Hand-over note after the visit to the joint purchasing office of the public vehicle works, which build postal vans and ambulances.

They need a six-axis spot welding arm that travels on a floor track, complete with its electrically driven gun. One machine is to serve two fixtures now welded by hand. They will buy by framework tender. With our other body shops I expect 300 a year.

What they ask:
- 210 kg at the tool flange, gun included, and 2,700 mm reach to the wrist centre.
- At least 2.3 m of travel, at 1.7 m/s or more.
- Work all round the track, with no dead sector.
- Welds up to 350 mm in from a panel's edge; tips that open 100 mm.
- 3.5 kN at the tips all shift, 7.2 kN in short peaks.
- A floor space of 4.3 x 2.0 m for track, carriage and floor connections; 3.5 t at most.
- Mechanical stops on the track and the three main axes, besides the control's limits.

It must fit what they own: tools to ISO 9409-1 with a 125 mm pitch circle and M10 screws, 16 mm electrode caps to ISO 5821, drive cabinets on 400 V, a weld supply of 500 V at 1,000 Hz, and cooling water at 4 bar.

The halls are full of weld spatter and dust, and used caps get dropped. The lines run two shifts. The lines to the gun must follow every movement without anyone tending them. Their own fitters do the service, and want to change any drive motor without taking a joint apart.

This is a premium product: a stopped line costs them more than a dearer machine, but the tender still compares prices.

We have machining, assembly, paint and electronics in house. Outside we can call on foundries, forges, sheet-metal and welding shops, extruders, plastics and rubber moulders, gear cutters, heat treaters, platers, and the drive and hydraulics catalogues.

The designer's answer:

**What the load does to the arm**

I number the axes A1 (turning on the carriage) to A6 (the flange). The load case is 210 kg with its centre 240 mm beyond the flange, arm stretched out level. At the elbow, A3, the load gives 210 x 9.81 x 1.655 m = 3,410 N m. With the forearm's own weight I estimate 4,380 N m. At the shoulder, A2, the load gives 210 x 9.81 x 2.80 m = 5,770 N m, and with the arm about 10,350 N m.

A servo motor of 24 N m through a 267:1 cycloid reducer gives A2 24 x 267 x 0.85 = 5,450 N m. That is little more than half of what it needs. A motor and reducer twice as big would sit out on the shoulder, so I balance the arm instead. A coil spring would have to start near 25 kN and end at 33 kN, so most of its steel would only hold preload. A hydraulic cylinder with two gas accumulators does it in a short length. Oil at 211 bar on the rod's side of a 55 mm piston with a 32 mm rod pulls with 1,572 mm² x 21.1 MPa = 33 kN and takes 5,960 N m off A2. The motor holds the remaining 4,390.

The other axes, rated torque against need:
- A3: 24 x 252 x 0.82 = 4,960 N m against 4,380.
- A5: an 8 N m motor, a 64:17 spur pair and 64:1 give 1,500 N m against 210 x 9.81 x 0.455 m = 940. A4 sees the same load with the wrist bent square, and has 1,400.
- A6: 8 x 155 x 0.75 = 930 N m, enough for 210 kg lying 0.45 m off the axis.
- A1 carries no weight. It needs torque to start and stop, and the reducer bears 12,500 N m at peak.

The reducers' own ratings, 5,000 N m at A1 and A3, 7,000 at A2, 1,600 at A4 and A5 and 1,000 at A6, lie above these holding loads. All reducers bring their main bearings with them, so each joint is two bolted faces; A5 has one more bearing on its far side.

**The track**

A ball screw was my first thought for the drive. At 1.7 m/s with a 40 mm lead it must turn at 2,550 rpm, and a 40 mm screw 3 m long whips near 540 in simple bearings. So I take rack and pinion: module 4, 25 teeth, a 10:1 planetary gearbox and the same 24 N m motor as the main axes. That gives 24 x 10 / 0.05 x 0.92 = 4.4 kN, or 2.2 m/s² for the 2,000 kg I allow on the carriage. At 1.89 m/s the motor turns at 3,600 rpm, below its 5,000.

Recirculating ball guides would suffer from spatter. I run four blocks of large track rollers with wipers on flat hardened rails, 150 x 40 mm. The stretched arm tips the carriage with about 12.6 kN m. Pointing diagonally it loads one block with 12 kN, plus 5 kN of weight: 17 kN against 45.

The beam is two welded modules of 1,885 mm, but each rail is one piece, so no roller crosses a joint. Sawn channels of S355 are closed to boxes by a lighter channel. Rail and rack seats are milled after welding, which costs 2 mm of thickness. The rack's teeth face the nearer rail under a stainless cover. The right buffer sits under the carriage and meets a low block in the groove beside the rack, so the carriage runs over its own stop.

**Turning more than a full circle**

No dead sector means more than 360 degrees; I give A1 ±185. A fixed stop cannot allow that. A cam under the A1 reducer therefore pushes a loose buffer block along a slot in the base, and squeezes it against the far wall just past either limit. The A1 motor stands beside the axis and drives through a 4:1 spur pair, which leaves a 122 mm tube free for cables.

**Castings and the rest**

At 300 a year, patterns pay for the bodies. Carriage, base, column, link arm and wrist body are sand-cast ductile iron. Forearm, swing housing and the housing's two covers are A356 aluminium, because their weight hangs on A2 and A3. Casting asks for about 2 degrees of draft, 3 mm of stock on machined faces, and openings through which cores can be held and cleaned out. The shafts and gears we make are turned and hobbed, most of them from 42CrMo4; brackets and boxes are laser-cut and bent. Motors, reducers, gearbox, roller blocks, buffers, accumulators, chain, transformer and gun actuator are bought.

**The gun**

A straight-pushing C gun carries its actuator at the tips, 1.3 m from the flange. A pivoting gun keeps those 12 kg at 447 mm. The actuator's 8 kN works on 406 mm, the tips on 442: 8 x 406 / 442 = 7.3 kN. A continuous torque of 1,800 N m on the lever gives 4.1 kN. The transformer rides in the gun's frame, so the arm carries 55 A at 500 V in 25 mm² cores instead of the heavy secondary current. The arms are 7075 aluminium with copper ends; water runs in the copper only.

**Lines that look after themselves**

An energy chain between the girders feeds the carriage. Under A1 the bundles hang in loops of about 1.5 m, so 185 degrees of turn spread to about 125 degrees a metre. The gun's hose lies in a U round a sprung slider on the forearm: 480 mm of slide pays out 960 mm as the wrist winds. The spring pushes with about 70 to 480 N, and the hose feels half. Resolver signals are gathered on a board in the box at the base, and leave on one data cable.

**Assembly and service**

Modules are levelled and joined, then rails, racks and carriage go on. The gearbox is slid into mesh with a jack screw and clamped. The column is built with its drive and base, then come link arm, counterbalance, forearm and the bench-built wrist; gun, dress pack and lids are last. The track motor and those of A1 to A5 come off from outside. The arm must be propped first, since each motor holds its axis's brake. A prop and an A2 lock must come with the machine, the lock holding both ways because the counterbalance lifts the unloaded arm.

**Check against the brief**

- Payload 210 kg: holding torque met by calculation on every axis at full reach, with the centre 240 mm beyond the flange, but at A2 and A3 only with the brakes' help in longer stops. Missed at A2 with the link arm upright and the forearm level to the rear: there the counterbalance pulls the same way as the load, and 4,380 + 25,100 N x 0.058 m = 5,840 N m stand against the motor's 5,450. A2 needs a stronger motor, or the counterbalance's pins must move; which of the two has to be worked out. The tilting load on the reducers' bearings and the strength of the castings are to be tested.
- Reach: missed by 4 mm. A2 stops 5 degrees above level, so 350 + 1,150 cos 5° + 1,201 = 2,696 mm. The link arm must grow by 5 mm, for 2,696 + 5 = 2,701 mm.
- Travel 2,550 mm against 2,300, speed 1.89 m/s against 1.7: met.
- All-round work: met, ±185 degrees.
- Depth from the panel's edge about 390 mm against 350, opening about 120 mm against 100: met.
- Tip force: 4.1 kN continuous against 3.5, met by calculation. The peak of 7.3 kN leaves only about 2 per cent for friction in the pivots, so it is to be tested.
- Floor space about 3.9 x 1.7 m of the 4.3 x 2.0 m, feet and floor box included: met.
- Mass: my budget was 2,635 kg, and the pieces add up to nearer 3.0 t. That is under 3.5 t, to be weighed.
- Mechanical stops: present on all four. The track's 4 kJ buffers would cover ½ x 2,000 x 1.89² = 3.6 kJ if the drive is cut; neither meets its stop with its whole face, about three quarters of it on the left and six tenths on the right, which is to be tested. Those shares take only about 3.0 and 2.4 kJ, so both stops must grow to meet the whole face, and the arch in the carriage's skirt must rise to pass over the right one: it clears the buffer's top edge by only 3 mm. A1's block and brake take 4.3 kJ. The load alone brings 3.5 kJ at full reach and speed, so with the arm's own share that run is not covered. The small buffers of A2 and A3 do not take a full-speed run with the rated load either. There only the control's limits and the brakes prevent it. A1's block and these buffers must grow to take such runs; their sizes have to be worked out, and may cost some angle on A3 and at A2's rear end, but none at A2's front end, or the reach is missed again. A1 must keep more than 180 degrees each way, or it gets a dead sector. With A2's present front buffer squeezed flat, the counterbalance's piston is 7 mm from its gland, so the cylinder must lengthen if the new buffer yields further.
- Motor change: met for the track and A1 to A5, missed for A6 and the gun. A6's motor sits inside the forearm, directly on the wrist, and the wrist must come off. The gun's hangs between its side plates, and one of them must come off. The forearm needs a covered side opening for A6's motor, its strength to be worked out; for the gun I ask the buyer whether removing a plate is acceptable.
- Flange (six M10 on 125 mm), caps (16 mm), 400 V motors and weld supply (a transformer for 500 V at 1,000 Hz): met. Whether 4 bar drives enough water through the long hoses is to be tested.
- Two shifts, spatter, and the gun's hose in every pose of the wrist: to be tested.
- Dropped caps: not met. Wipers keep them from the rollers, but the groove beside the rack is open for 110 mm, and a cap lying there can jam the pinion. The carriage needs a scraper before and behind the pinion.
- Motor current: bundled in the chain, the 4 mm² motor cores bear an estimated 14 A with all main axes loaded at once, below the motors' 18 A, so the duty cycle must be checked. The amplifiers must hold each motor's rms current to 14 A, which may slow the cycle; holding the rated load at full reach draws 15.9 A at A3 and 14.5 at A2, so in longer stops there the brakes must take over.
- Cost: not costed. As the tender compares prices, that has to be done before we offer.

The model that follows has none of these changes yet. The stops and the parts that must make room for them, the prop and lock, A2's motor or counterbalance, the pinion's scrapers, the current limit, the link arm's length, the opening for A6's motor and the buyer's answer on the gun hold up its release.

design.py (build123d, millimetres) builds the pieces and their assembly, and ends with product, the parts list, where each made piece names the folder of its shop programs. Its other words: bodies: what moves as one, the first standing still; joins: how the copies of a body hold; joints: a tree, each at 0 in the pose drawn; stops: copies that meet at the end of a range; loops: pins that close a linkage; couples: gears, screws, belts and cables; followers: pushed along until they touch; springs: their two ends; order: each copy with the way it comes from, and how far; show: about six seconds of the product at work; stands: false if it is held, hung or bolted down; mounted: what a wall, door or bench holds; pushed: stays until it is moved on; bends: pressed aside as the other moves; yearly: how many are made in a year; spec: the ratings, loads, sizes and flows of such a product; drives: what moves each axis; tools: tool points with their payload; harnesses: wires and cables with their ends, holds and runs, cut to length; tolerances: datums, sizes and fits that matter, by piece. Part 1 of 6:

FILE: design.py
"""Six-axis spot welding arm (210 kg, 2,700 mm reach) with a servo X gun, on a floor track."""
import math
from bisect import bisect
from functools import cache
from itertools import accumulate
from typing import NamedTuple

from build123d import *


PX, NX, PY, NY, PZ, NZ = (1, 0, 0), (-1, 0, 0), (0, 1, 0), (0, -1, 0), (0, 0, 1), (0, 0, -1)
RISING = (Align.CENTER, Align.CENTER, Align.MIN)
SINKING = (Align.CENTER, Align.CENTER, Align.MAX)
PITCH = {3: 0.5, 4: 0.7, 5: 0.8, 6: 1, 8: 1.25, 10: 1.5, 12: 1.75, 16: 2, 20: 2.5, 24: 3}
PORT_PITCH = {10: 1, 12: 1.5, 18: 1.5}


class Holes(NamedTuple):
    """Like holes that enter a face. kind: drill, ream, tap (blind) or tap through; sink: a counterbore's diameter and depth; point: the drill's cone is drawn;
    fine: the thread is a port's."""
    face: Plane
    spots: list
    d: float
    depth: float
    kind: str = "drill"
    sink: tuple = ()
    point: bool = False
    fine: bool = False

    @property
    def pitch(self):
        return (PORT_PITCH if self.fine else PITCH)[self.d]


class Seat(NamedTuple):
    """A round machined floor, cleared to a height above it. inner: the opening that is there before; fit: its wall locates a part, and has a lead-in."""
    face: Plane
    d: float
    height: float
    inner: float = 0
    fit: bool = False
    spots: tuple = ((0, 0),)


class Pad(NamedTuple):
    """An oblong machined floor with round corners, cleared to a height above it."""
    face: Plane
    length: float
    width: float
    height: float
    corner: float = 11
    spots: tuple = ((0, 0),)


class Round(NamedTuple):
    """A turned shape along z from 0. outside, inside: (diameter, length) steps; grooves: (diameter, from, width); male threads: (diameter, from, to);
    taper: by how much the last outside step narrows."""
    outside: list
    inside: list = ()
    grooves: list = ()
    threads: list = ()
    edge: float = 0.5
    taper: float = 0

    @property
    def length(self):
        return sum(length for _, length in self.outside)


class Teeth(NamedTuple):
    """backlash: what a tooth is cut thin, in modules."""
    module: float
    count: int
    start: float
    width: float
    backlash: float = 0.06


class Key(NamedTuple):
    """A parallel key to DIN 6885; sunk: its depth in the shaft."""
    width: float
    height: float
    length: float
    sunk: float


class Folded(NamedTuple):
    """Sheet bent along x: the corners (y, z) of its section, with the metal on their left."""
    corners: list
    length: float
    thickness: float
    radius: float


class Motor(NamedTuple):
    square: float
    length: float
    flange: float
    spigot: float
    bolt_circle: float
    screw: int
    shaft: float
    shaft_length: float
    key: Key


class Reducer(NamedTuple):
    """A cycloid reducer along z, from the case's rear flange face toward the carrier's output face."""
    body: float
    spigot: float
    flange: float
    flange_width: float
    case_length: float
    carrier: float
    length: float
    bore: float
    case_screw: int
    case_spots: list
    carrier_screw: int
    carrier_spots: list


def facing(way, x=0.0, y=0.0, z=0.0):
    """The face through a point that looks one way."""
    return Plane((x, y, z), x_dir=PY if abs(way[0]) > 1e-9 else PX, z_dir=way)


def polar(radius, angle):
    return radius * math.cos(math.radians(angle)), radius * math.sin(math.radians(angle))


def ring(diameter, count, first=0.0, step=None):
    return [polar(diameter / 2, first + k * (step or 360 / count)) for k in range(count)]


def row(count, pitch, v=0.0, middle=0.0):
    return [(middle + (k - (count - 1) / 2) * pitch, v) for k in range(count)]


def four(u, v):
    return [(u, v), (-u, v), (-u, -v), (u, -v)]


CLEAR = {3: 3.4, 5: 5.5, 6: 6.6, 8: 9, 10: 11, 12: 13.5, 16: 17.5, 20: 22, 24: 25}
NUT = {8: (13, 6.8), 12: (18, 10.8), 16: (24, 14.8), 20: (30, 18)}  # across flats, height
PRESS_NUT = {5: (6.5, 0.9, 8, 4), 6: (8, 0.9, 10, 5), 8: (10, 1.9, 13, 6.5)}  # hole, collar, across flats, height
NUT_HOLE = {d: sizes[0] for d, sizes in PRESS_NUT.items()}
CENTRE = [(0, 0)]
STOCK, DRAFT, LEAD_IN = 3, 2, 0.8
PLAY, K5, SNUG, TIGHT, SHRUNK = 0.04, 0.01, 0.02, 0.03, 0.1  # a slip fit, a bearing's seat, a keyed hub's seat, a press fit, a shrink fit
MILLED_PLAY = 0.02  # H7, on the large seats that take a spigot

RAIL_TOP, CARRIAGE_HEIGHT = 410, 370
SHOULDER_OUT, SHOULDER_UP, LINK_LENGTH, FOREARM_LENGTH, FOREARM_DROP, FLANGE_OUT = 350, 675, 1150, 1200, 41, 215
POSE = {"A1": 17, "A2": -67, "A3": 86, "A4": 0, "A5": 71, "A6": 155}
LIMITS = {"A1": (-185, 185), "A2": (-140, -5), "A3": (-120, 155), "A4": (-350, 350), "A5": (-125, 125), "A6": (-350, 350)}
ZEROED_AT = {"A1": -20, "A2": -120, "A3": 110}  # the wrist's axes are zeroed at 0
CARRIAGE = Pos(0, 0, RAIL_TOP)
BASE = CARRIAGE * Pos(0, 0, CARRIAGE_HEIGHT) * Rot(0, 0, -90)
COLUMN = BASE * Rot(0, 0, -POSE["A1"])
LINK = COLUMN * Pos(SHOULDER_OUT, 0, SHOULDER_UP) * Rot(0, POSE["A2"], 0)
FOREARM = LINK * Pos(LINK_LENGTH, 0, 0) * Rot(0, POSE["A3"], 0)
WRIST_CASE = FOREARM * Pos(FOREARM_LENGTH, 0, -FOREARM_DROP)
WRIST = WRIST_CASE * Rot(-POSE["A4"], 0, 0)
SWING = WRIST * Rot(0, POSE["A5"], 0)
FLANGE = SWING * Pos(FLANGE_OUT, 0, 0) * Rot(-POSE["A6"], 0, 0)
GUN = FLANGE * Rot(180, 0, 0)  # half a turn on the flange, so that the dress pack winds round the wrist about as far one way as the other

# Motors and reducers
LARGE = Motor(190, 340, 18, 180, 215, 12, 32, 58, Key(10, 8, 40, 5))
SMALL = Motor(126, 237, 12, 110, 145, 8, 24, 50, Key(8, 7, 32, 4))
REDUCER = {
    "A1": Reducer(410, 10, 480, 82, 114, 350, 122, 170, 12, ring(444, 24), 16, ring(280, 12)),
    "A2": Reducer(330, 20, 400, 40, 80, 276, 90, 50, 12, ring(365, 20), 16, ring(220, 12, 15)),
    "A3": Reducer(264, 15, 320, 35, 70, 220, 80, 50, 10, ring(292, 16), 16, ring(170, 10)),
    "A4": Reducer(202, 8, 236, 35, 58, 170, 67, 44, 8, ring(218, 16, 11.25), 10, ring(150, 12, 15)),
    "A5": Reducer(190, 8, 236, 22, 60, 166, 67, 44, 8, ring(214, 12, 15), 10, ring(130, 12, -110, 20)),
    "A6": Reducer(166, 22, 204, 20, 26, 146, 32, 30, 8, ring(186, 12, 15), 8, ring(112, 12, 15)),
}


def motor_spots(motor):
    return ring(motor.bolt_circle, 4, 45)


def notch(face, spot=(0, 0)):
    """The mark that the pin of a gauge cartridge finds, where its axis is zeroed."""
    return Holes(face, [spot], 4, 1, point=True)


def port(face, depth, kind="tap through", spots=((0, 0),), d=12):
    """A port to DIN 3852-1 for a plug or a fitting."""
    return Holes(face, list(spots), d, depth, kind, fine=True)


def gauge_holes(face):
    """A gauge cartridge stands on the face, with its pin along the face's x."""
    return Holes(face, GAUGE_SPOTS, 5, 11, "tap")


GAUGE_SPOTS, GAUGE_AXIS, GAUGE_REACH = [(0, 10), (0, -10)], 6, 16
CLAMP_SPOTS = row(2, 74)
BUFFER_D, BUFFER_HEIGHT, BUFFER_STUD = 50, 30, (10, 20)

# Carriage: z = 0 on the rails. A waisted drum that spreads into four legs, under a bright deck plate
CARRIAGE_SKIRT, CARRIAGE_WALL, DECK, DECK_PLATE, DECK_RADIUS, DECK_OPENING = 20, 16, 32, 8, 505, 700
DECK_TOP = CARRIAGE_HEIGHT - DECK_PLATE
CARRIAGE_ROWS = [(CARRIAGE_SKIRT, 486, 1), (70, 479, 0.98), (105, 471, 0.89), (140, 463, 0.64), (185, 456, 0.34), (235, 456, 0.11), (285, 472, 0.01), (330, 495, 0), (DECK_TOP + STOCK, 503, 0)]  # z, the drum's radius, the legs' spread
CARRIAGE_FOOT = [(0, 486, 0), (14, 471, 117), (27, 444, 216), (35, 462, 272), (41, 520, 310), (46, 535, 395), (52, 537, 490), (57, 505, 528), (63, 410, 526), (70, 285, 518), (80, 140, 506), (90, 0, 502)]  # angle on the drum, x, y
LEG_FLOOR, LEG_POCKETS = 108, [(295, 443, 58), (380, 359, 58)]  # x from which a pocket runs out, y, width
LEG_WEB = [(275, 385), (358, 385), (358, 310), (600, 310), (600, 600), (275, 600)]
HOOK, HOOK_FACE, HOOK_THICKNESS = [(270, 40), (516, 40), (519, 10), (530, -80), (530, -180), (500, -192), (362, -80), (285, -5)], facing(NY, y=497), 20  # x, z
HOOK_CHEEK, CHEEK_FACE, CHEEK_THICKNESS = [(510, 40), (440, 40), (443, -30), (452, -62), (499, -168), (510, -168)], facing(PX, 495), 26  # y, z
SKIRT_ARCH, ARCH_HALF = 90, 282
BLOCK_X, BLOCK_LENGTH, BLOCK_TOP, BLOCK_Y, BLOCK_BACK, BLOCK_LAND = 400, 160, 78, 405, 88, (138, 120)
RACK_MODULE, TRACK_PINION_TEETH, RACK_PITCH_Y = 4, 25, 172
GEARBOX_FACE = facing(PZ, -560, RACK_PITCH_Y + RACK_MODULE * TRACK_PINION_TEETH / 2, 75)
MOTOR_BAY = [(-432, 90), (-432, 330), (-700, 330), (-700, 90)]  # the drum gives way to the track motor
# A spine from end to end carries the chain driver and the right buffer; the left buffer sits on a leg
SPINE_Y, SPINE_WALL, DRIVER_X, DRIVER_Z, CROWN_Z = 231, 24, -130, 60, 275
DRIVER_FACE = facing(NZ, DRIVER_X, SPINE_Y, DRIVER_Z)
BUFFER_FACES, BUFFER_BOSS = [facing(NX, -540, 372, 55), facing(PX, 245, SPINE_Y, 37)], (92, 44)
SPINE = [(-470, 340), (470, 340), (470, 200), (300, 100), (240, 100), (240, 20), (200, 20), (165, CROWN_Z), (0, CROWN_Z), (DRIVER_X + 80, DRIVER_Z - STOCK), (DRIVER_X - 80, DRIVER_Z - STOCK), (-300, 200), (-470, 200)]
WINDOW_X, WINDOW_SILL, WINDOW_SIZE = 70, 168, (190, 90)
BASE_BOLTS = four(365, 275) + four(275, 365)
BASE_PINS = [(320, 320), (-320, -320)]
DECK_PINS = [(v, -u) for u, v in BASE_PINS]
DECK_PLATE_CUTS = [Holes(facing(PZ, z=DECK_PLATE), BASE_BOLTS, CLEAR[24], DECK_PLATE + 1), Holes(facing(PZ, z=DECK_PLATE), DECK_PINS, 21, DECK_PLATE + 1)]
BLOCK_SPOTS = row(3, 55, LEG_POCKETS[0][1] - BLOCK_Y)
LEG_SPOTS = [(sx * (BLOCK_X + u), sy * (BLOCK_Y + v)) for sx, sy in four(1, 1) for u, v in BLOCK_SPOTS]
LEG_HOLES = Holes(facing(PZ, z=LEG_FLOOR), LEG_SPOTS, CLEAR[16], 31)
# The gearbox slides in an oblong seat; a jack screw sets the pinion into the rack, and four screws then clamp it from above
GEARBOX_SPIGOT, GEARBOX_FLANGE, MESH_ADJUSTMENT, GEARBOX_WASHER = 130, 26, 1.5, (22, 10.5, 4)
GEARBOX_HOLES = Holes(GEARBOX_FACE, ring(165, 4, 45), 10, 23, "tap")
JACK_HOLE = Holes(facing(PY, *GEARBOX_FACE.offset(-14).origin).offset(91), CENTRE, 12, 27, "tap through")
TRACK_GAUGE_HOLE, OILER_HOLE = (Holes(GEARBOX_FACE.offset(-1), [spot], 12, 55, "tap through") for spot in ((-88, 72), (88, -41)))
ECCENTRIC_Z = (31, -66)
HOOK_HOLES = [Holes(facing(way, x, way[1] * 530, z), CENTRE, 18, 36) for way in (PY, NY) for x in (BLOCK_X, -BLOCK_X) for z in ECCENTRIC_Z]
CLAMPING_HOLES = Holes(facing(PZ, z=DECK_TOP), ring(DECK_OPENING + 60, 6), CLEAR[8], DECK + 1)  # they hold the casting on the mill
OUTLET_FACE, CROWN_FACE, TWIN_SPOTS = facing(PZ, WINDOW_X, 535, WINDOW_SILL - 8), facing(NZ, 82, SPINE_Y, CROWN_Z), row(2, 110)
CARRIAGE_CUTS = [
    Seat(facing(PZ, z=DECK_TOP), 2 * DECK_RADIUS + 20, STOCK + 1, DECK_OPENING - 20),
    Pad(GEARBOX_FACE, 156, 156, 60), Pad(GEARBOX_FACE.offset(-56), GEARBOX_SPIGOT + PLAY, GEARBOX_SPIGOT + 2 * MESH_ADJUSTMENT, 56, GEARBOX_SPIGOT / 2),
    Seat(LEG_HOLES.face, 30, STOCK + 1, spots=LEG_SPOTS),
    Pad(facing(NZ, z=BLOCK_TOP), BLOCK_LAND[0] + 8, BLOCK_LAND[1] + 8, STOCK + 1, spots=four(BLOCK_X, BLOCK_Y)),
    Pad(DRIVER_FACE, 190, 90, STOCK + 1),
    Holes(facing(PZ, z=DECK_TOP), BASE_BOLTS, 24, DECK + 1, "tap through"),
    Holes(facing(PZ, z=DECK_TOP), DECK_PINS, 20 - TIGHT, DECK + 1, "ream"),
    LEG_HOLES, GEARBOX_HOLES, Holes(DRIVER_FACE, row(2, 100), 10, 20, "tap"), *[Holes(face, CENTRE, 16, 28, "tap") for face in BUFFER_FACES],
    *[Holes(face, TWIN_SPOTS, 8, 16, "tap") for face in (OUTLET_FACE, CROWN_FACE)], JACK_HOLE, TRACK_GAUGE_HOLE, OILER_HOLE, *HOOK_HOLES,
]

# Base: x forward, z = 0 on the carriage
BASE_HALF, BASE_CORNER, BASE_PARTING, BASE_FLANGE, BASE_TOP, BASE_REAR = 415, 115, 10, 36, 260, -420
BASE_CONE = [(385, BASE_FLANGE - 2), (335, 75), (280, 150), (232, 215), (198, 236)]
BASE_ROOM = [(0, -40), (345, -40), (354, BASE_PARTING + 5), (316, 68), (262, 143), (216, 205), (180, 222), (0, 222)]
# A fork pocket runs through the boss on each side, from its slanted front face to its rear one
FORK_BOSS, FORK_SHOULDER = [(BASE_FLANGE - 3, 300, 178, 411), (215, 194, 80, 402)], 150  # z, half length at the shoulder and at the side face, half width
FORK_POCKET, FORK_Y, FORK_Z, BASE_WALL = (176, 72), 297, 149, 15
TOWER_X, TOWER_TOP, TOWER, TOWER_FLOOR, TOWER_MOUTH = -290, 345, (158, 374), 230, 280
HUMP = [(BASE_PARTING, 253, 400), (225, 245, 384)]  # z, length, width
# The cooling water enters by the hump's side, and a leak drains through the open floor, clear of the connector box
HUMP_SLOPE = (HUMP[0][2] - HUMP[1][2]) / 2 / (HUMP[1][0] - HUMP[0][0])
WATER_FACE = Plane((-365, HUMP[0][2] / 2 - 90 * HUMP_SLOPE, BASE_PARTING + 90), (0, -HUMP_SLOPE, 1), (0, 1, HUMP_SLOPE))
SOCKET_SPOTS, INSERT_PITCH = row(2, 98), 42
BASE_FOOT_HOLES = Holes(facing(PZ, z=BASE_FLANGE - 2), BASE_BOLTS, CLEAR[24], BASE_FLANGE)
BASE_RING_HOLES = Holes(facing(NZ, z=225), REDUCER["A1"].carrier_spots, CLEAR[16], 36)
BOX_FACE = facing(NX, BASE_REAR, 0, 140)
BOX_SPOTS, BOX_OPENING = four(160, 55), (270, 110)
TOWER_HOLES = Holes(facing(PZ, TOWER_X, 0, TOWER_TOP), [(9 + u, v) for u, v in four(37, 174)], 10, 18, "tap")
# A1's trailing stop: the cam under the reducer's flange enters the tower by a notch, pushes a buffer block along it, and squeezes the block against the far wall just past either limit.
# The block takes 2.3 kJ in 45 of stroke, with 120 kN at most, and the brake 2 kJ more on the way
STOP_BLOCK, STOP_BLOCK_PLATE, STOP_BLOCK_X, STOP_TRAVEL, STOP_PLAY = (100, 106, 113), 8, -300, 109, 1.5
NOSE_X, NOSE_D, NOSE_HEIGHT, TOWER_NOTCH = 290, 60, 50, (240, 306)
BASE_CLAMP_FACES = [facing(NZ, -310, y, 195).rotated((0, 0, 90)) for y in (-95, 0, 95)]
BASE_CUTS = [
    Pad(facing(NZ, -310, 0, 195), 70, 304, STOCK + 1), *[Holes(face, CLAMP_SPOTS, 8, 16, "tap") for face in BASE_CLAMP_FACES],
    Pad(facing(NZ), 210, 210, STOCK + 1, spots=four(315, 315)), Seat(BASE_RING_HOLES.face, 320, STOCK + 1, 120),
    Seat(facing(PZ, z=BASE_TOP + 5), 410, STOCK + 1, 120), Seat(facing(PZ, z=BASE_TOP), REDUCER["A1"].carrier + MILLED_PLAY, 5, 120, True),
    Seat(facing(PZ, z=BASE_TOP - 12), 160, 12, 120, True), Seat(BASE_FOOT_HOLES.face, 54, STOCK, spots=BASE_BOLTS),
    Pad(TOWER_HOLES.face, TOWER[0] + 24, TOWER[1] + 24, STOCK + 1), Pad(BOX_FACE, 440, 290, 12),
    BASE_FOOT_HOLES, Holes(facing(PZ, z=BASE_FLANGE), BASE_PINS, 20.03, BASE_FLANGE + 1, "ream"), BASE_RING_HOLES,
    Holes(BOX_FACE, BOX_SPOTS, 8, 16, "tap"), TOWER_HOLES,
    Holes(WATER_FACE, row(2, INSERT_PITCH), 22, 22), Holes(WATER_FACE, SOCKET_SPOTS, 5, 10, "tap"),
]

# Rotating column. Rows: x, z from and to, reach to the left and to the right
COLLAR_Z, WELL_FLOOR, A1_MOTOR_X, A2_FACE_Y, A2_MOTOR_Y = 382, 450, -165, -70, -10
COLUMN_ROWS = [(-508, 618, 648, 22, 35), (-492, 580, 684, 48, 75), (-437, 535, 708, 80, 110), (-330, 462, 704, 135, 142), (-220, 408, 708, 178, 156),
               (-90, 390, 728, 205, 156), (20, 390, 768, 226, 152), (120, 392, 826, 248, 132), (240, 410, 872, 272, 66), (350, 450, 888, 276, 60),
               (450, 490, 862, 266, 58), (520, 549, 801, 238, 54), (552, 611, 739, 180, 46), (562, 655, 695, 100, 30)]
COLLAR_RADIUS, COLLAR_ROWS = 240, [(COLLAR_Z - STOCK, 0, 0), (412, 0, 0.01), (445, 0, 0.2), (480, 0, 0.55), (520, 0, 0.86), (565, -2, 1), (615, -26, 1)]  # z, change of radius, spread into the body
COLLAR_OUTLINE = [(0, 400, 0), (28, 380, 200), (50, 240, 264), (70, 100, 243), (90, -10, 219), (115, -140, 194), (140, -265, 158), (160, -365, 92), (180, -385, 0),
                  (210, -285, -98), (240, -140, -118), (270, 0, -118), (300, 140, -70), (330, 290, -30)]  # angle on the collar, x, y
COLUMN_WALL, CORE_CORNER, COLUMN_TAIL_ROOM = 20, [(0.99, 0.35), (0.8, 0.8), (0.35, 0.98)], [(-474, 598, 666, 30, 52), (-437, 562, 686, 58, 86)]
WELL, WELL_X, POST_AT = (392, 232), -87, (76, 40)
POCKET_FACE, POCKET_RADIUS, POCKET_RIM = facing(PY, SHOULDER_OUT - 18, 262, SHOULDER_UP), 170, 16  # the middle of the rolled rim, and its radius
SIDE_WINDOW = [(-335, 632), (-95, 632), (-190, 490)]
HOSE_WINDOW = (48, 528, 170, 120)
TAIL_LUGS = [(-345, 462, 40), (-402, 502, 22)]  # x, z, radius
TAIL_PAD, SHOULDER_GUSSET = facing(NY, -435, 0, 696), [(180, 412), (316, 446), (316, 500), (180, 500)]
PIVOT_X, PIVOT_Z, BALANCER_Y, PIVOT_PIN_D = -437, 632, -310, 40
A2_STOP_RADIUS, A2_STOP_Y, A2_STOP_ANGLES = 236, -180, (5, -164)
A2_LUG = [(-207, 208, 265, 0, 10, 24), (-153, 206, 267, 0, 14, 38), (-80, 170, 271, 4, 19, 50), (0, 150, 275, 5, 22, 56)]  # y, inner and outer radius; degrees ahead of the seat, behind it, and to the gusset's tail
A2_STOPS = [facing((way * polar(1, angle)[1], 0, -way * polar(1, angle)[0]), SHOULDER_OUT + polar(A2_STOP_RADIUS, angle)[0], A2_STOP_Y, SHOULDER_UP + polar(A2_STOP_RADIUS, angle)[1])
            for way, angle in zip((1, -1), A2_STOP_ANGLES)]
A1_FACE, A1_MOTOR_FACE = facing(NZ, z=COLLAR_Z), facing(PZ, A1_MOTOR_X, 0, WELL_FLOOR)
A2_FACE, A2_MOTOR_FACE = facing(NY, SHOULDER_OUT, A2_FACE_Y, SHOULDER_UP), facing(PY, SHOULDER_OUT, A2_MOTOR_Y, SHOULDER_UP)
PIVOT_FACE = facing(NY, PIVOT_X, BALANCER_Y + 20, PIVOT_Z)
BRACKET_FACE, BRACKET_SCREW_SPOTS = facing(NY, 64, -245, 412), row(2, 130)
# A1's spur stage runs in fluid grease, which goes in at the breather in the well's floor and out at the plug in the collar
A1_FILLER, A1_DRAIN = port(facing(PZ, -10, 83, WELL_FLOOR), 29), port(facing(PY, 29, 235, COLLAR_Z + 18), 34)
COLUMN_CUTS = [
    Seat(A1_FACE, 500, STOCK + 7, 380), Seat(A1_FACE.offset(-14), REDUCER["A1"].body + MILLED_PLAY, 14, 390, True),
    Pad(facing(PZ, WELL_X, 0, WELL_FLOOR), 354, 194, STOCK + 1), Seat(A1_MOTOR_FACE.offset(-5), LARGE.spigot + MILLED_PLAY, 5, 0, True),
    Seat(A1_MOTOR_FACE.offset(-28), 76, 23), Seat(facing(PZ, z=WELL_FLOOR - 28), 130, 28, 110, True),
    Seat(A2_FACE, 404, STOCK + 1, 300), Seat(A2_FACE.offset(-23), 310, STOCK + 1), Seat(A2_FACE.offset(-23), REDUCER["A2"].body + MILLED_PLAY, 23, 300, True),
    Seat(A2_MOTOR_FACE, 272, STOCK + 1), Seat(A2_MOTOR_FACE.offset(-5), LARGE.spigot + MILLED_PLAY, 5, 0, True),
    Seat(A2_MOTOR_FACE.offset(-18), 68, 13, 0, True), Seat(A2_MOTOR_FACE.offset(-38), 56, 20),
    Seat(PIVOT_FACE, 140, STOCK + 1), Seat(PIVOT_FACE.offset(-78), PIVOT_PIN_D, 78, 0, True),
    Pad(BRACKET_FACE, 190, 60, STOCK + 1), Holes(BRACKET_FACE, BRACKET_SCREW_SPOTS, 8, 17, "tap"), Holes(facing(PZ, z=WELL_FLOOR), [POST_AT], 8, 16, "tap"),
    Holes(A1_FACE, REDUCER["A1"].case_spots, 12, 22, "tap"), Holes(A1_MOTOR_FACE, motor_spots(LARGE), 12, 20, "tap"),
    Holes(A2_FACE, REDUCER["A2"].case_spots, 12, 24, "tap"), Holes(A2_MOTOR_FACE, motor_spots(LARGE), 12, 20, "tap"),
    *[Holes(face, CENTRE, BUFFER_STUD[0], 24, "tap") for face in A2_STOPS], Seat(A1_DRAIN.face, 24, 8), A1_DRAIN, A1_FILLER,
]

# Link arm: x toward the elbow. Rows: x, outer and inner y, half width
LINK_ROWS = [(-178, -268, -214, 22), (-165, -278, -212, 68), (-125, -300, -212, 127), (-65, -338, -212, 167), (0, -380, -212, 184), (80, -420, -213, 192),
             (160, -442, -222, 187), (283, -452, -256, 164), (414, -454, -280, 143), (545, -451, -288, 130), (676, -443, -286, 125), (807, -426, -274, 127),
             (938, -394, -248, 136), (1043, -352, -226, 149), (1150, -312, -220, 161), (1220, -298, -220, 145), (1270, -291, -220, 107), (1300, -287, -221, 58), (1311, -283, -224, 20)]
LINK_WALL, LINK_FULLNESS, LINK_ROOM_END, CORE_HOLE, CORE_HOLE_D = 20, 4.5, (992, -374, -235, 142), facing(PY, 745, -330), 40
A2_HUB_Y, A3_FACE_Y = A2_FACE_Y - REDUCER["A2"].length, -130
A3_HUB_Y = A3_FACE_Y - REDUCER["A3"].length
LUG_X, LUG_Z, LUG_RADIUS, LUG_FACE_Y = 34, 190, 72, -400
HORN, CAM_ANGLE, A3_STOP_RADIUS = (187, 222), 208, 205
ELBOW_MOUTH, ELBOW_MOUTH_D = facing(NY, LINK_LENGTH - 58, -295), (130, 184)
LINK_CLAMP_FACES = [facing(NY, 380, -460, 0).rotated((0, 90, 0)), facing(NY, 800, -440, 0).rotated((0, 90, 0))]
SHOULDER_HOLES = Holes(facing(NY, y=A2_HUB_Y - 35), REDUCER["A2"].carrier_spots, CLEAR[16], 36)
ELBOW_HOLES = Holes(facing(NY, LINK_LENGTH, A3_HUB_Y - 35), REDUCER["A3"].carrier_spots, CLEAR[16], 36)
LUG_FACE = facing(NY, LUG_X, LUG_FACE_Y, LUG_Z)
POCKET_CLAMP_FACES = [holes.face.rotated((0, 90, 0)) for holes in (SHOULDER_HOLES, ELBOW_HOLES)]
LINK_GAUGES = [Plane((x + REDUCER[axis].body / 2 + GAUGE_REACH, y + 5, 0), NX, PY) for axis, x, y in (("A2", 0, A2_HUB_Y), ("A3", LINK_LENGTH, A3_HUB_Y))]
LINK_CUTS = [
    Seat(facing(PY, y=A2_HUB_Y + 5), 392, STOCK + 2), Seat(facing(PY, y=A2_HUB_Y), REDUCER["A2"].carrier + MILLED_PLAY, 5, 0, True),
    Seat(facing(PY, LINK_LENGTH, A3_HUB_Y + 5), 326, STOCK + 2), Seat(facing(PY, LINK_LENGTH, A3_HUB_Y), REDUCER["A3"].carrier + MILLED_PLAY, 5, 0, True),
    Seat(SHOULDER_HOLES.face, 246, STOCK + 1), Seat(ELBOW_HOLES.face, 204, STOCK + 1),
    Seat(LUG_FACE, 70, 12), Seat(LUG_FACE.offset(-64), PIVOT_PIN_D, 64, 0, True),
    *[Pad(face, 130, 70, STOCK + 4) for face in LINK_CLAMP_FACES],
    SHOULDER_HOLES, ELBOW_HOLES, *[Holes(face, CLAMP_SPOTS, 8, 16, "tap") for face in LINK_CLAMP_FACES + POCKET_CLAMP_FACES], *map(gauge_holes, LINK_GAUGES),
]

# Forearm: x toward the wrist. Rows: x, z from and to, reach to the left and to the right, fullness
FOREARM_REAR, FOREARM_FRONT, FOREARM_WALL, A3_MOTOR_Y, SHAFT_OFFSET = -195, 765, 11, 80, 81
FOREARM_ROWS = [(FOREARM_REAR, -207, 148, 74, 88, 6), (-100, -204, 160, 74, 105, 5), (0, -197, 168, 74, 118, 5), (150, -184, 142, 72, 122, 4), (250, -174, 114, 76, 124, 3.2),
                (400, -162, 86, 98, 122, 2.4), (560, -157, 77, 115, 119, 2.05), (680, -160, 78, 119, 119, 2), (FOREARM_FRONT, -159, 77, 118, 118, 2)]
A3_FACE, A3_MOTOR_FACE = facing(NY, y=A3_FACE_Y), facing(PY, y=A3_MOTOR_Y)
FRONT_FACE = facing(PX, FOREARM_FRONT, 0, -FOREARM_DROP)
REAR_MOTOR_FACES = [facing(NX, FOREARM_REAR, 0, way * SHAFT_OFFSET - FOREARM_DROP) for way in (1, -1)]
TOP_PAD_Z, TOP_PAD_X, TOP_PAD_SPOTS = 175, (-160, 205), [(0, -22), (0, 22)]
# Both buffers of A3 sit on one block, which flares into the forearm's side and is cored from within
A3_STOP_Y, A3_STOP_ANGLES = -180, (-6, 41)
A3_LUG = [(-207, 174, 238, 0, 0), (-153, 171, 241, 0, 0), (-122, 156, 247, 12, 2.5), (0, 146, 253, 15, 3.5)]  # y, inner and outer radius, degrees ahead of each seat inside and outside
A3_LUG_ROOM = [(-188, 189, 207, -11, -11), (-150, 192, 212, -7, -7), (-105, 184, 218, 5, -1), (-45, 156, 212, 7, -1)]
A3_STOPS = [facing((way * polar(1, angle)[1], 0, -way * polar(1, angle)[0]), polar(A3_STOP_RADIUS, angle)[0], A3_STOP_Y, polar(A3_STOP_RADIUS, angle)[1])
            for way, angle in zip((1, -1), A3_STOP_ANGLES)]
CONDUIT_PAD_FACE, A6_CABLE_FACE = facing(PZ, 340, 0, 108), facing(PY, 330, 92, -41)
COUPLER_FLANGE, COUPLER_HOLES = (98, 4), Holes(A6_CABLE_FACE, ring(83, 4, 45), 5, 26, "tap through")  # for the flange that holds the couplers of the A6 motor
FOREARM_CUTS = [
    Seat(A3_FACE, 328, STOCK + 1, 230), Seat(A3_FACE.offset(-18), REDUCER["A3"].body + MILLED_PLAY, 18, 230, True),
    Pad(A3_MOTOR_FACE, 220, 220, STOCK + 1), Seat(A3_MOTOR_FACE.offset(-5), LARGE.spigot + MILLED_PLAY, 5, 0, True),
    Seat(A3_MOTOR_FACE.offset(-18), 68, 13, 0, True), Seat(A3_MOTOR_FACE.offset(-32), 56, 14),
    Seat(FRONT_FACE, 256, STOCK + 5, 170), Seat(FRONT_FACE.offset(-6), 200 + MILLED_PLAY, 6, 180, True),
    Pad(facing(NX, FOREARM_REAR, -7, -25), 190, 400, STOCK + 5),
    *[cut for face in REAR_MOTOR_FACES for cut in (Seat(face.offset(-5), SMALL.spigot + MILLED_PLAY, 5, 0, True), Seat(face.offset(-30), 60, 25), Holes(face, motor_spots(SMALL), 8, 16, "tap"))],
    *[Pad(facing(PZ, x, 0, TOP_PAD_Z), 76, 110, STOCK + 3) for x in TOP_PAD_X], Pad(CONDUIT_PAD_FACE, 130, 70, STOCK + 3),
    Seat(A6_CABLE_FACE, 108, STOCK + 5), Seat(A6_CABLE_FACE.offset(-30), 68, 30),
    Holes(A3_FACE, REDUCER["A3"].case_spots, 10, 24, "tap"), Holes(A3_MOTOR_FACE, motor_spots(LARGE), 12, 20, "tap"),
    Holes(FRONT_FACE, REDUCER["A4"].case_spots, 8, 25, "tap"), Holes(CONDUIT_PAD_FACE, CLAMP_SPOTS, 8, 32, "tap through"),
    *[Holes(facing(PZ, x, 0, TOP_PAD_Z), TOP_PAD_SPOTS, 10, 18, "tap") for x in TOP_PAD_X], *[Holes(face, CENTRE, BUFFER_STUD[0], 24, "tap") for face in A3_STOPS], COUPLER_HOLES,
]

# Wrist body and swing housing: origin at the wrist centre. Neck rows: x, half width, half height, fullness
CASE_REAR, A4_FACE_X, A5_FACE_Y, A6_FACE_X = FOREARM_FRONT - FOREARM_LENGTH, -312, 122, 165
NECK_REAR, HEAD_LEFT, HEAD_RIGHT, HEAD_RADIUS = A4_FACE_X + REDUCER["A4"].length, A5_FACE_Y - REDUCER["A5"].length, -52, 55
NECK_ROWS = [(-230, 88, 89, 2), (-205, 77, 80, 2.1), (-180, 65, 65, 2.4), (-155, 56, 54, 3), (-120, 50, 52, 3.5), (-10, 49, 52, 3.5)]
NECK_FLUTE = (22, 66)  # width and length of the flutes in which the flange's screws lie
NECK_BORE_DEPTH = 135
NECK_HOLES = Holes(facing(PX, NECK_REAR + 20), REDUCER["A4"].carrier_spots, CLEAR[10], 21)
HEAD_HOLES = Holes(facing(NY, y=HEAD_LEFT - 15), REDUCER["A5"].carrier_spots, CLEAR[10], 16)
A4_GAUGE = Plane((A4_FACE_X + REDUCER["A4"].case_length + GAUGE_REACH, 91, 0), NX, PY)
HEAD_FLANGE, NECK_PLUGS = 90, [facing(way, -90, 0, way[2] * 50) for way in (PZ, NZ)]
WRIST_BODY_CUTS = [
    Pad(A4_GAUGE, 50, 76, 7), gauge_holes(A4_GAUGE), *[cut for face in NECK_PLUGS for cut in (Seat(face, 24, STOCK), port(face, 30))],
    Seat(facing(NX, NECK_REAR - 4), 210, STOCK + 4), Seat(facing(NX, NECK_REAR), REDUCER["A4"].carrier + MILLED_PLAY, 4, 0, True),
    Seat(facing(PY, y=HEAD_LEFT + 3), 196, STOCK + 4, 70), Seat(facing(PY, y=HEAD_LEFT), REDUCER["A5"].carrier + MILLED_PLAY, 3, 70, True),
    Seat(facing(NY, y=HEAD_RIGHT), 130, STOCK + 3, 40), Seat(facing(NY, y=HEAD_RIGHT + 14), 72 - K5, 14, 40, True),
    Seat(HEAD_HOLES.face, 19, 5, spots=HEAD_HOLES.spots),
    Holes(facing(NX, NECK_REAR), CENTRE, 42, 200, "flat"), Holes(facing(NX, NECK_REAR), CENTRE, 47 - K5, NECK_BORE_DEPTH, "bore"),
    NECK_HOLES._replace(face=facing(NX, NECK_REAR)), HEAD_HOLES._replace(face=facing(PY, y=HEAD_LEFT)),
]
CROSS_X, LOBE_RADIUS, RING_Y, ARM_Y, POCKET_FLOOR_Y = 108, 118, (60, 100), (-56, -122), -92
BRIDGE = [(80, 0), (80, 14), (92, 33), (138, 100), (A6_FACE_X + STOCK, 102), (A6_FACE_X + STOCK, 0)]
EGG, LOBE = [((-8, 0), 88), ((CROSS_X, 0), 56)], [((0, 0), LOBE_RADIUS), ((CROSS_X - 6, 0), 62)]
EGG_SPOTS = [(x, way * z) for x, z in ((-72, 38), (-5, 72), (70, 57), (142, 34)) for way in (1, -1)]
SLEEVE_SPOTS = ring(64, 4, 45)
A5_GAUGE, A5_NOTCH = Plane((0, RING_Y[0], HEAD_FLANGE + GAUGE_REACH), NZ, NY), notch(facing(PZ, 0, RING_Y[0] - GAUGE_AXIS, HEAD_FLANGE))
# The housing is swung by up to 120 degrees to bring one of these holes over each screw of A5's carrier in turn, and the holes are then plugged
KEY_HOLES = Holes(facing(NY, y=POCKET_FLOOR_Y - STOCK), ring(130, 2, 130, 100), 12, 40, "tap through")
# The room of A6's front mitre gears is filled at one of these ports, and vented or drained at the other
MITRE_PORTS = [port(facing(way, CROSS_X + 4, -20, way[2] * 42), 20) for way in (PZ, NZ)]
SWING_JIG_HOLES = [Holes(facing(NY, y=POCKET_FLOOR_Y), [(x + u, v) for x in (0, CROSS_X) for u, v in SLEEVE_SPOTS], 5, 12, "tap"), KEY_HOLES, gauge_holes(A5_GAUGE), *MITRE_PORTS]
SWING_CUTS = [
    Seat(facing(PY, y=RING_Y[1]), 244, STOCK + 5, 170), Seat(facing(PY, y=RING_Y[0] - 1), REDUCER["A5"].body + MILLED_PLAY, RING_Y[1] - RING_Y[0] + 1, 170, True),
    Pad(facing(NY, 35, ARM_Y[1]), 290, 200, STOCK + 4), Pad(facing(NY, CROSS_X / 2, POCKET_FLOOR_Y), CROSS_X + 82, 82, 30, 40),
    Seat(facing(NY, y=ARM_Y[0] + 1), 50, 37, 0, True), Seat(facing(NY, CROSS_X, -10), 50, 82, 40, True),
    Seat(facing(PX, A6_FACE_X), 260, STOCK + 4), Seat(facing(PX, A6_FACE_X - 23), REDUCER["A6"].body + MILLED_PLAY, 23, 0, True), Seat(facing(PX, 114), 50, 28),
    Holes(facing(PY, y=RING_Y[1]), REDUCER["A5"].case_spots, 8, 20, "tap"), Holes(facing(PX, A6_FACE_X), REDUCER["A6"].case_spots, 8, 17, "tap"),
    Holes(facing(NY, y=ARM_Y[1]), EGG_SPOTS, 6, 14, "tap"), Holes(facing(NY, CROSS_X / 2, POCKET_FLOOR_Y), CENTRE, 12, 22, "ream"),
    Holes(facing(NY, y=ARM_Y[1]), KEY_HOLES.spots, 16, KEY_HOLES.face.origin.Y - ARM_Y[1], "flat"), *[Seat(hole.face, 22, 38) for hole in MITRE_PORTS],
]

# Beam: two welded modules, bolted and dowelled together under rails of one piece. A girder is a channel with ribs at its feet;
# a lighter channel on its back closes it to a box, and the seats of rail and rack are milled after welding
MODULE_LENGTH, BEAM_LEFT, FOOT_INSET = 1885, -1110, 115
MODULE_X = [BEAM_LEFT + (k + 0.5) * MODULE_LENGTH for k in range(2)]
BEAM_RIGHT = BEAM_LEFT + 2 * MODULE_LENGTH
GIRDER_Y, GIRDER_WIDTH, GIRDER_HEIGHT, GIRDER_WALL, GIRDER_BOTTOM, BOLT_LINE, SKIM = 285, 100, 300, 12, 72.2, 60, 2
GIRDER_TOP = GIRDER_BOTTOM + GIRDER_HEIGHT - SKIM
BACK_WIDTH, BACK_HEIGHT, BACK_WALL, BACK_LENGTH, BACK_Z = 100, 200, 4, MODULE_LENGTH - 2 * GIRDER_WALL, 192
RIB_SIZE = (GIRDER_WIDTH - GIRDER_WALL, GIRDER_HEIGHT - 2 * GIRDER_WALL)
RACK_TEETH, RACK_BACK, RACK_FACE, RACK_SCREW_Y, RACK_SCREW_PITCH, LEDGE = 75, 36, 40, 20, MODULE_LENGTH / 16, (150, 20 - SKIM)
RAIL_LENGTH, RAIL_WIDTH, RAIL_HEIGHT = 2 * MODULE_LENGTH, 149.8, RAIL_TOP - GIRDER_TOP
RAIL_Y = GIRDER_Y + 1 + RAIL_WIDTH / 2
RAIL_SPOTS, RAIL_PINS, FOOT_SPOTS, COVER_SPOTS = row(12, 150), row(2, 1200, -37), row(2, MODULE_LENGTH - 2 * FOOT_INSET), row(4, 440)
RIB_X = [x + u for x, _ in FOOT_SPOTS for u, _ in row(2, 2 * FOOT_INSET - GIRDER_WALL)]
COVER_SCREW_Z, BEAM_DOWEL = 328, (12, 24)
EARTH_HOLE, EARTH_LUG = Holes(facing(NY, -520, 0, -72), CENTRE, 8, GIRDER_WALL + 1, "tap through"), 1.5  # it also vents the box
WEB_CUTS = [EARTH_HOLE, Holes(facing(NY, z=COVER_SCREW_Z - GIRDER_BOTTOM - GIRDER_HEIGHT / 2), COVER_SPOTS, CLEAR[6], GIRDER_WALL + 1)]
RAIL_SEAT = facing(PZ, 0, BOLT_LINE, GIRDER_HEIGHT / 2 - SKIM)
# A rail carries two dowels in its soft inner edge: one enters the reamed hole of one module, the other the slot of the next, which leaves it 5 each way along the beam
DOWEL_SLOT = Pad(RAIL_SEAT.offset(-GIRDER_WALL), BEAM_DOWEL[0] + 10, BEAM_DOWEL[0] + 0.05, GIRDER_WALL, 5, RAIL_PINS[1:])
FLANGE_CUTS = [Pad(RAIL_SEAT, MODULE_LENGTH + 24, GIRDER_WIDTH + 24, SKIM), Holes(RAIL_SEAT, RAIL_SPOTS, CLEAR[12], GIRDER_WALL), Holes(RAIL_SEAT, RAIL_PINS[:1], BEAM_DOWEL[0] + 0.03, GIRDER_WALL, "ream"), DOWEL_SLOT,
               Holes(facing(NZ, 0, BOLT_LINE, -GIRDER_HEIGHT / 2), FOOT_SPOTS, CLEAR[20], GIRDER_WALL + 1)]
RAIL_UNDERSIDES, RAIL_END_Y = [facing(NZ, x, GIRDER_Y + BOLT_LINE - RAIL_Y) for x, _ in row(2, MODULE_LENGTH)], [y for y, _ in row(2, 60, middle=BUFFER_FACES[0].origin.Y)]
RAIL_DOWEL_HOLES = [Holes(face, [(u, -v)], BEAM_DOWEL[0] - TIGHT, 16, "ream", point=True) for face, (u, v) in zip(RAIL_UNDERSIDES, RAIL_PINS)]
# The threads begin under the rail's hardened skin
RAIL_CUTS = [*[holes for face in RAIL_UNDERSIDES for holes in (Holes(face, RAIL_SPOTS, CLEAR[12], 3, point=True), Holes(face, RAIL_SPOTS, 12, 28, "tap"))],
             Holes(facing(NX, -RAIL_LENGTH / 2, -RAIL_Y, RAIL_HEIGHT / 2), [(y, 0) for y in RAIL_END_Y], 16, 34, "tap")]
RAIL_NOTCH = notch(facing(PZ, -MODULE_LENGTH / 2, TRACK_GAUGE_HOLE.face.from_local_coords(TRACK_GAUGE_HOLE.spots[0]).Y - RAIL_Y, RAIL_HEIGHT))
# The racks lie under a cover; their teeth face the far rail, and the pinion runs in the groove between
RACK_LENGTH, RACK_SPOTS = MODULE_LENGTH / 2 - 0.2, row(8, RACK_SCREW_PITCH)
RACK_CUTS = [Holes(facing(PZ, 0, RACK_SCREW_Y, RACK_FACE), RACK_SPOTS, CLEAR[10], RACK_FACE + 0.5, sink=(18, 11))]
LEDGE_Y, LEDGE_EDGE, LEDGE_UNDERSIDE = GIRDER_Y - LEDGE[0] / 2, GIRDER_Y - LEDGE[0], GIRDER_TOP - LEDGE[1]
RACK_COVER = Folded([(LEDGE_EDGE, LEDGE_UNDERSIDE - 8), (LEDGE_EDGE, RAIL_TOP + 3), (RACK_PITCH_Y + RACK_MODULE, RAIL_TOP + 3)], MODULE_LENGTH - 2, 2, 4)
RACK_COVER_HOLES = Holes(facing(NY, 0, LEDGE_EDGE - RACK_COVER.thickness, LEDGE_UNDERSIDE + 10), row(2, 12 * RACK_SCREW_PITCH) + row(2, 14 * RACK_SCREW_PITCH), CLEAR[5], RACK_COVER.thickness + 1)
TRACK_BUFFER, TRACK_BUFFER_STUD, END_STOP, END_STOP_FOOT, END_STOP_POST, END_STOP_X = (100, 160), (16, 25), (160, 80, 90), 24, 50, BEAM_RIGHT - 90
END_STOP_HOLES = Holes(facing(PZ, z=END_STOP_FOOT), four(60, 22), CLEAR[12], END_STOP_FOOT + 1, sink=(20, 13))
END_STOP_CUTS = [Pad(END_STOP_HOLES.face, 80, END_STOP[1] + 24, END_STOP[2] - END_STOP_FOOT, spots=row(2, END_STOP_POST + 80)), END_STOP_HOLES]
LEDGE_SEAT = Pad(facing(PZ, z=LEDGE[1]), MODULE_LENGTH + 24, LEDGE[0] + 12, SKIM)
LEDGE_CUTS = [Holes(facing(PZ, 0, RACK_PITCH_Y - RACK_SCREW_Y - LEDGE_Y, LEDGE[1]), row(2 * len(RACK_SPOTS), RACK_SCREW_PITCH), 10, LEDGE[1] + 1, "tap through"),
              Holes(facing(PZ, END_STOP_X - MODULE_X[1], SPINE_Y - LEDGE_Y, LEDGE[1]), END_STOP_HOLES.spots, 12, LEDGE[1] + 1, "tap through"),
              Holes(facing(NY, 0, -LEDGE[0] / 2, RACK_COVER_HOLES.face.origin.Z - LEDGE_UNDERSIDE), RACK_COVER_HOLES.spots, 5, 13, "tap")]
CHAIN_Y = 48
CROSS_TIE, CROSS_TIE_X, TROUGH_SCREW_Y = (640, 50, 12), (-200, 600), (CHAIN_Y - 60, CHAIN_Y + 60)
CROSS_TIE_CUTS = [Holes(facing(PZ, z=CROSS_TIE[2]), [(y, 0) for y in TROUGH_SCREW_Y], 6, CROSS_TIE[2] + 1, "tap through")]
PLATE, END_PLATE_TOP, CHAIN_NOTCH_Z = 20, 302, 282
END_PLATE = [(-GIRDER_Y, 40), (GIRDER_Y, 40), (GIRDER_Y, LEDGE_UNDERSIDE), (LEDGE_EDGE + 2, LEDGE_UNDERSIDE), (LEDGE_EDGE + 2, CHAIN_NOTCH_Z),
             (CHAIN_Y - 54, CHAIN_NOTCH_Z), (CHAIN_Y - 54, END_PLATE_TOP), (-GIRDER_Y, END_PLATE_TOP)]
CABLE_WINDOW, CABLE_WINDOWS = (120, 80), row(2, 150, 102, CHAIN_Y - 75)
JOINT_HOLES = Holes(facing(PZ, 0, 210, GIRDER_WALL), four(150, 40), CLEAR[16], GIRDER_WALL + 1)
JOINT_PINS = Holes(JOINT_HOLES.face, row(2, 200), BEAM_DOWEL[0], GIRDER_WALL + 1, "ream")
# The left one meets a short plate on the far rail's end, whose heel bears on the girder
STOP_PLATE, STOP_PLATE_Z = (120, 190, 50), RAIL_TOP - RAIL_HEIGHT / 2
STOP_PLATE_HOLES = Holes(facing(PZ, -BUFFER_FACES[0].origin.Y, 0, STOP_PLATE[2]), [(y, 0) for y in RAIL_END_Y], CLEAR[16], STOP_PLATE[2] + 1)
TRAVEL = tuple(x - face.offset(TRACK_BUFFER[1]).origin.X for x, face in zip((BEAM_LEFT, END_STOP_X - END_STOP_POST / 2), BUFFER_FACES))
FOOT_PLATE, STUD_LENGTH = [(-80, -95), (80, -95), (80, 120), (45, 205), (-45, 205), (-80, 120)], 150
ANCHOR_SPOTS = [(0, 160), (0, -66)]  # on both sides of the levelling stud
ANCHOR_LENGTH, ANCHOR_WASHER = 55, (37, 21, 3)  # the rod as far as it stands out of the floor
FOOT_CUTS = [Holes(facing(PZ, z=PLATE), CENTRE, 20, PLATE + 1, "tap through"), Holes(facing(PZ, z=PLATE), ANCHOR_SPOTS, CLEAR[20], PLATE + 1)]
# The tread cover stands on the end plates by its inner flange
TREAD = Folded([(CHAIN_Y - 61, END_PLATE_TOP), (CHAIN_Y - 61, 396), (-GIRDER_Y, 396), (-GIRDER_Y, 312)], MODULE_LENGTH - 4, 3, 3)
TREAD_RIB, TREAD_RIB_CORNER, TREAD_RIBS = (220, 16, 4), 6, row(33, 56, -149)
TREAD_CUTS = [Holes(facing(NY, 0, -GIRDER_Y, COVER_SCREW_Z), COVER_SPOTS, NUT_HOLE[6], 4)]

# Energy chain, its trough and its driver; the bend goes half as far as the carriage, and so stays in the first module
CHAIN_WIDTH, CHAIN_HEIGHT, CHAIN_RADIUS, CHAIN_LANES = 100, 50, 113, ((-20, 36), (20, 32))
CHAIN_FIXED_X, CHAIN_BEND_X, CHAIN_MOVING_X, CHAIN_PITCH = 600, -460, -200, 56
TROUGH = Folded([(CHAIN_Y - 75, 170), (CHAIN_Y - 75, GIRDER_BOTTOM), (CHAIN_Y + 75, GIRDER_BOTTOM), (CHAIN_Y + 75, 170)], MODULE_LENGTH - 100, 3, 3)
CHAIN_FLOOR = GIRDER_BOTTOM + TROUGH.thickness
BRACKET_SPOTS, TROUGH_WINDOW = [(55, 0), (78, 0)], ((-610, CHAIN_Y), 330, 116)
TROUGH_HOLES = Holes(facing(PZ, z=CHAIN_FLOOR), [(x, y) for x in CROSS_TIE_X for y in TROUGH_SCREW_Y], CLEAR[6], 4)
TROUGH_CUTS = [Holes(facing(PZ, CHAIN_FIXED_X - MODULE_X[0], CHAIN_Y, CHAIN_FLOOR), BRACKET_SPOTS, NUT_HOLE[6], 4)]
SHELF_Z = CHAIN_FLOOR + 2 * CHAIN_RADIUS - RAIL_TOP
DRIVER = Folded([(SPINE_Y + 24, DRIVER_Z), (CHAIN_Y + 60, DRIVER_Z), (CHAIN_Y + 60, SHELF_Z), (CHAIN_Y - 47, SHELF_Z)], 140, 6, 8)

DRIVER_HOLES = Holes(facing(NZ, 0, DRIVER_FACE.origin.Y, DRIVER_FACE.origin.Z - DRIVER.thickness), row(2, 100), CLEAR[10], 7)
DRIVER_CUTS = [Holes(facing(PZ, CHAIN_MOVING_X - DRIVER_FACE.origin.X, CHAIN_Y, SHELF_Z), BRACKET_SPOTS, 6, 7, "tap through")]
SUPPLY_BOX_END, SUPPLY_BOX_LENGTH, SUPPLY_BOX = 870, 440, [(850, 0), (1130, 0), (1130, 60), (920, 420), (850, 420)]
SUPPLY_SOCKETS = {"motors": (900, 200), "data": (890, 340), "track": (900, 275), "weld": (1020, 60), "flow": (1000, 130), "return": (1035, 130), "arm earth": (935, 120), "beam earth": (890, 120)}

# Track drive
GEARBOX_LENGTH, GEARBOX_SHAFT, GEARBOX_KEY, TRACK_RATIO = 160, (40, 113), Key(12, 8, 50, 5), 10
GEARBOX_CUTS = [Holes(facing(PZ, z=GEARBOX_FLANGE), GEARBOX_HOLES.spots, CLEAR[12], GEARBOX_FLANGE), Holes(facing(PZ, z=GEARBOX_LENGTH), motor_spots(LARGE), 12, 20, "tap")]
GEARBOX_ACCESS = Holes(GEARBOX_CUTS[1].face, GEARBOX_HOLES.spots, 17, 30)  # screws and driver pass the motor's flange
TRACK_TEETH = Teeth(RACK_MODULE, TRACK_PINION_TEETH, 0, 38, 0.025)
TRACK_PINION = Round([(108, 38), (70, 20)], [(GEARBOX_SHAFT[0] - TIGHT, 58)])
ROLLER_D, ROLLER_WIDTH = (62, 52, 52), (56, 32, 30)  # over, beside and under the rail
BLOCK_CUTS = [Holes(facing(PZ, z=BLOCK_TOP), BLOCK_SPOTS, 16, 24, "tap")]

# A1 drive
A1_CENTRE_TEETH, A1_PINION_TEETH = Teeth(3, 88, -36, 24), Teeth(3, 22, 0, 26)
A1_PINION = Round([(72, 26), (56, 22)], [(LARGE.shaft + PLAY, 48)])  # it slides on, with a key and a set screw; it passes the column's floor, so the motor lifts out with it
A1_PINION_HOLE = Holes(facing(PX, 28, 0, 34), CENTRE, 8, 10, "tap through")
CABLE_TUBE = Round([(130 + SHRUNK, 208)], [(122, 208)], edge=1)
INPUT_BEARING = (6, 12)  # where it begins in a reducer, and its width
RATIO = {"A1": 64, "A2": 267, "A3": 252, "A4": 58, "A5": 64, "A6": 155}  # of the reducers alone
REDUCER_TORQUE = {"A1": 5000, "A2": 7000, "A3": 5000, "A4": 1600, "A5": 1600, "A6": 1000}  # N m, rated
SHELF_FACES = [facing(PZ, x, -284, 450) for x, _ in row(2, 92)]
CLAMP_BRACKET = Folded([(BRACKET_FACE.origin.Y, 394), (BRACKET_FACE.origin.Y, SHELF_FACES[0].origin.Z), (-306, SHELF_FACES[0].origin.Z)], 190, 6, 8)
CLAMP_BRACKET_HOLES = Holes(facing(NY, 0, BRACKET_FACE.origin.Y - CLAMP_BRACKET.thickness, BRACKET_FACE.origin.Z), BRACKET_SCREW_SPOTS, CLEAR[8], 7)
CLAMP_BRACKET_CUTS = [Holes(face, CLAMP_SPOTS, NUT_HOLE[8], 7) for face in SHELF_FACES]
CAM_SIDE, STOP_CAM_FOOT, CAM_RIB, CAM_SLEEVE = [(NOSE_X + 12, 27), (241, 31), (232, 76), (199, 140), (168, 123), (192, 82), (208, 27)], 30, (88, 54, 15), (20, 16, 24)
STOP_CAM = CAM_SIDE + [(x, -y) for x, y in CAM_SIDE[::-1]]
STOP_CAM_SPOTS = [REDUCER["A1"].case_spots[k] for k in (1, -1, 2, -2)]
STOP_CAM_HOLES = Holes(facing(PZ, z=STOP_CAM_FOOT - 1), STOP_CAM_SPOTS, CLEAR[12], STOP_CAM_FOOT + 1)
CAM_SLEEVE_HOLES = Holes(facing(NZ), STOP_CAM_SPOTS, CAM_SLEEVE[0], CAM_SLEEVE[2] / 2 + 0.5, "flat")
STOP_CAM_CUTS = [Pad(facing(NZ, 236), 170, 310, STOCK + 1), STOP_CAM_HOLES._replace(face=facing(NZ)), CAM_SLEEVE_HOLES, Holes(facing(NZ), REDUCER["A1"].case_spots[:1], 20, 13, "flat"),
                 Seat(STOP_CAM_HOLES.face, 22, STOCK, spots=STOP_CAM_SPOTS)]
COVER_SIDE = [(-TOWER[0] / 2, TOWER[1] / 2), (TOWER[0] / 2, TOWER[1] / 2), (TOWER[0] / 2, TOWER_MOUTH / 2), (44, 45)]
TOWER_COVER, TOWER_COVER_THICKNESS = COVER_SIDE + [(x, -y) for x, y in COVER_SIDE[::-1]], 12
A1_GAUGE = facing(PZ, -TOWER_X - REDUCER["A1"].flange / 2 - GAUGE_REACH, 0, TOWER_COVER_THICKNESS)
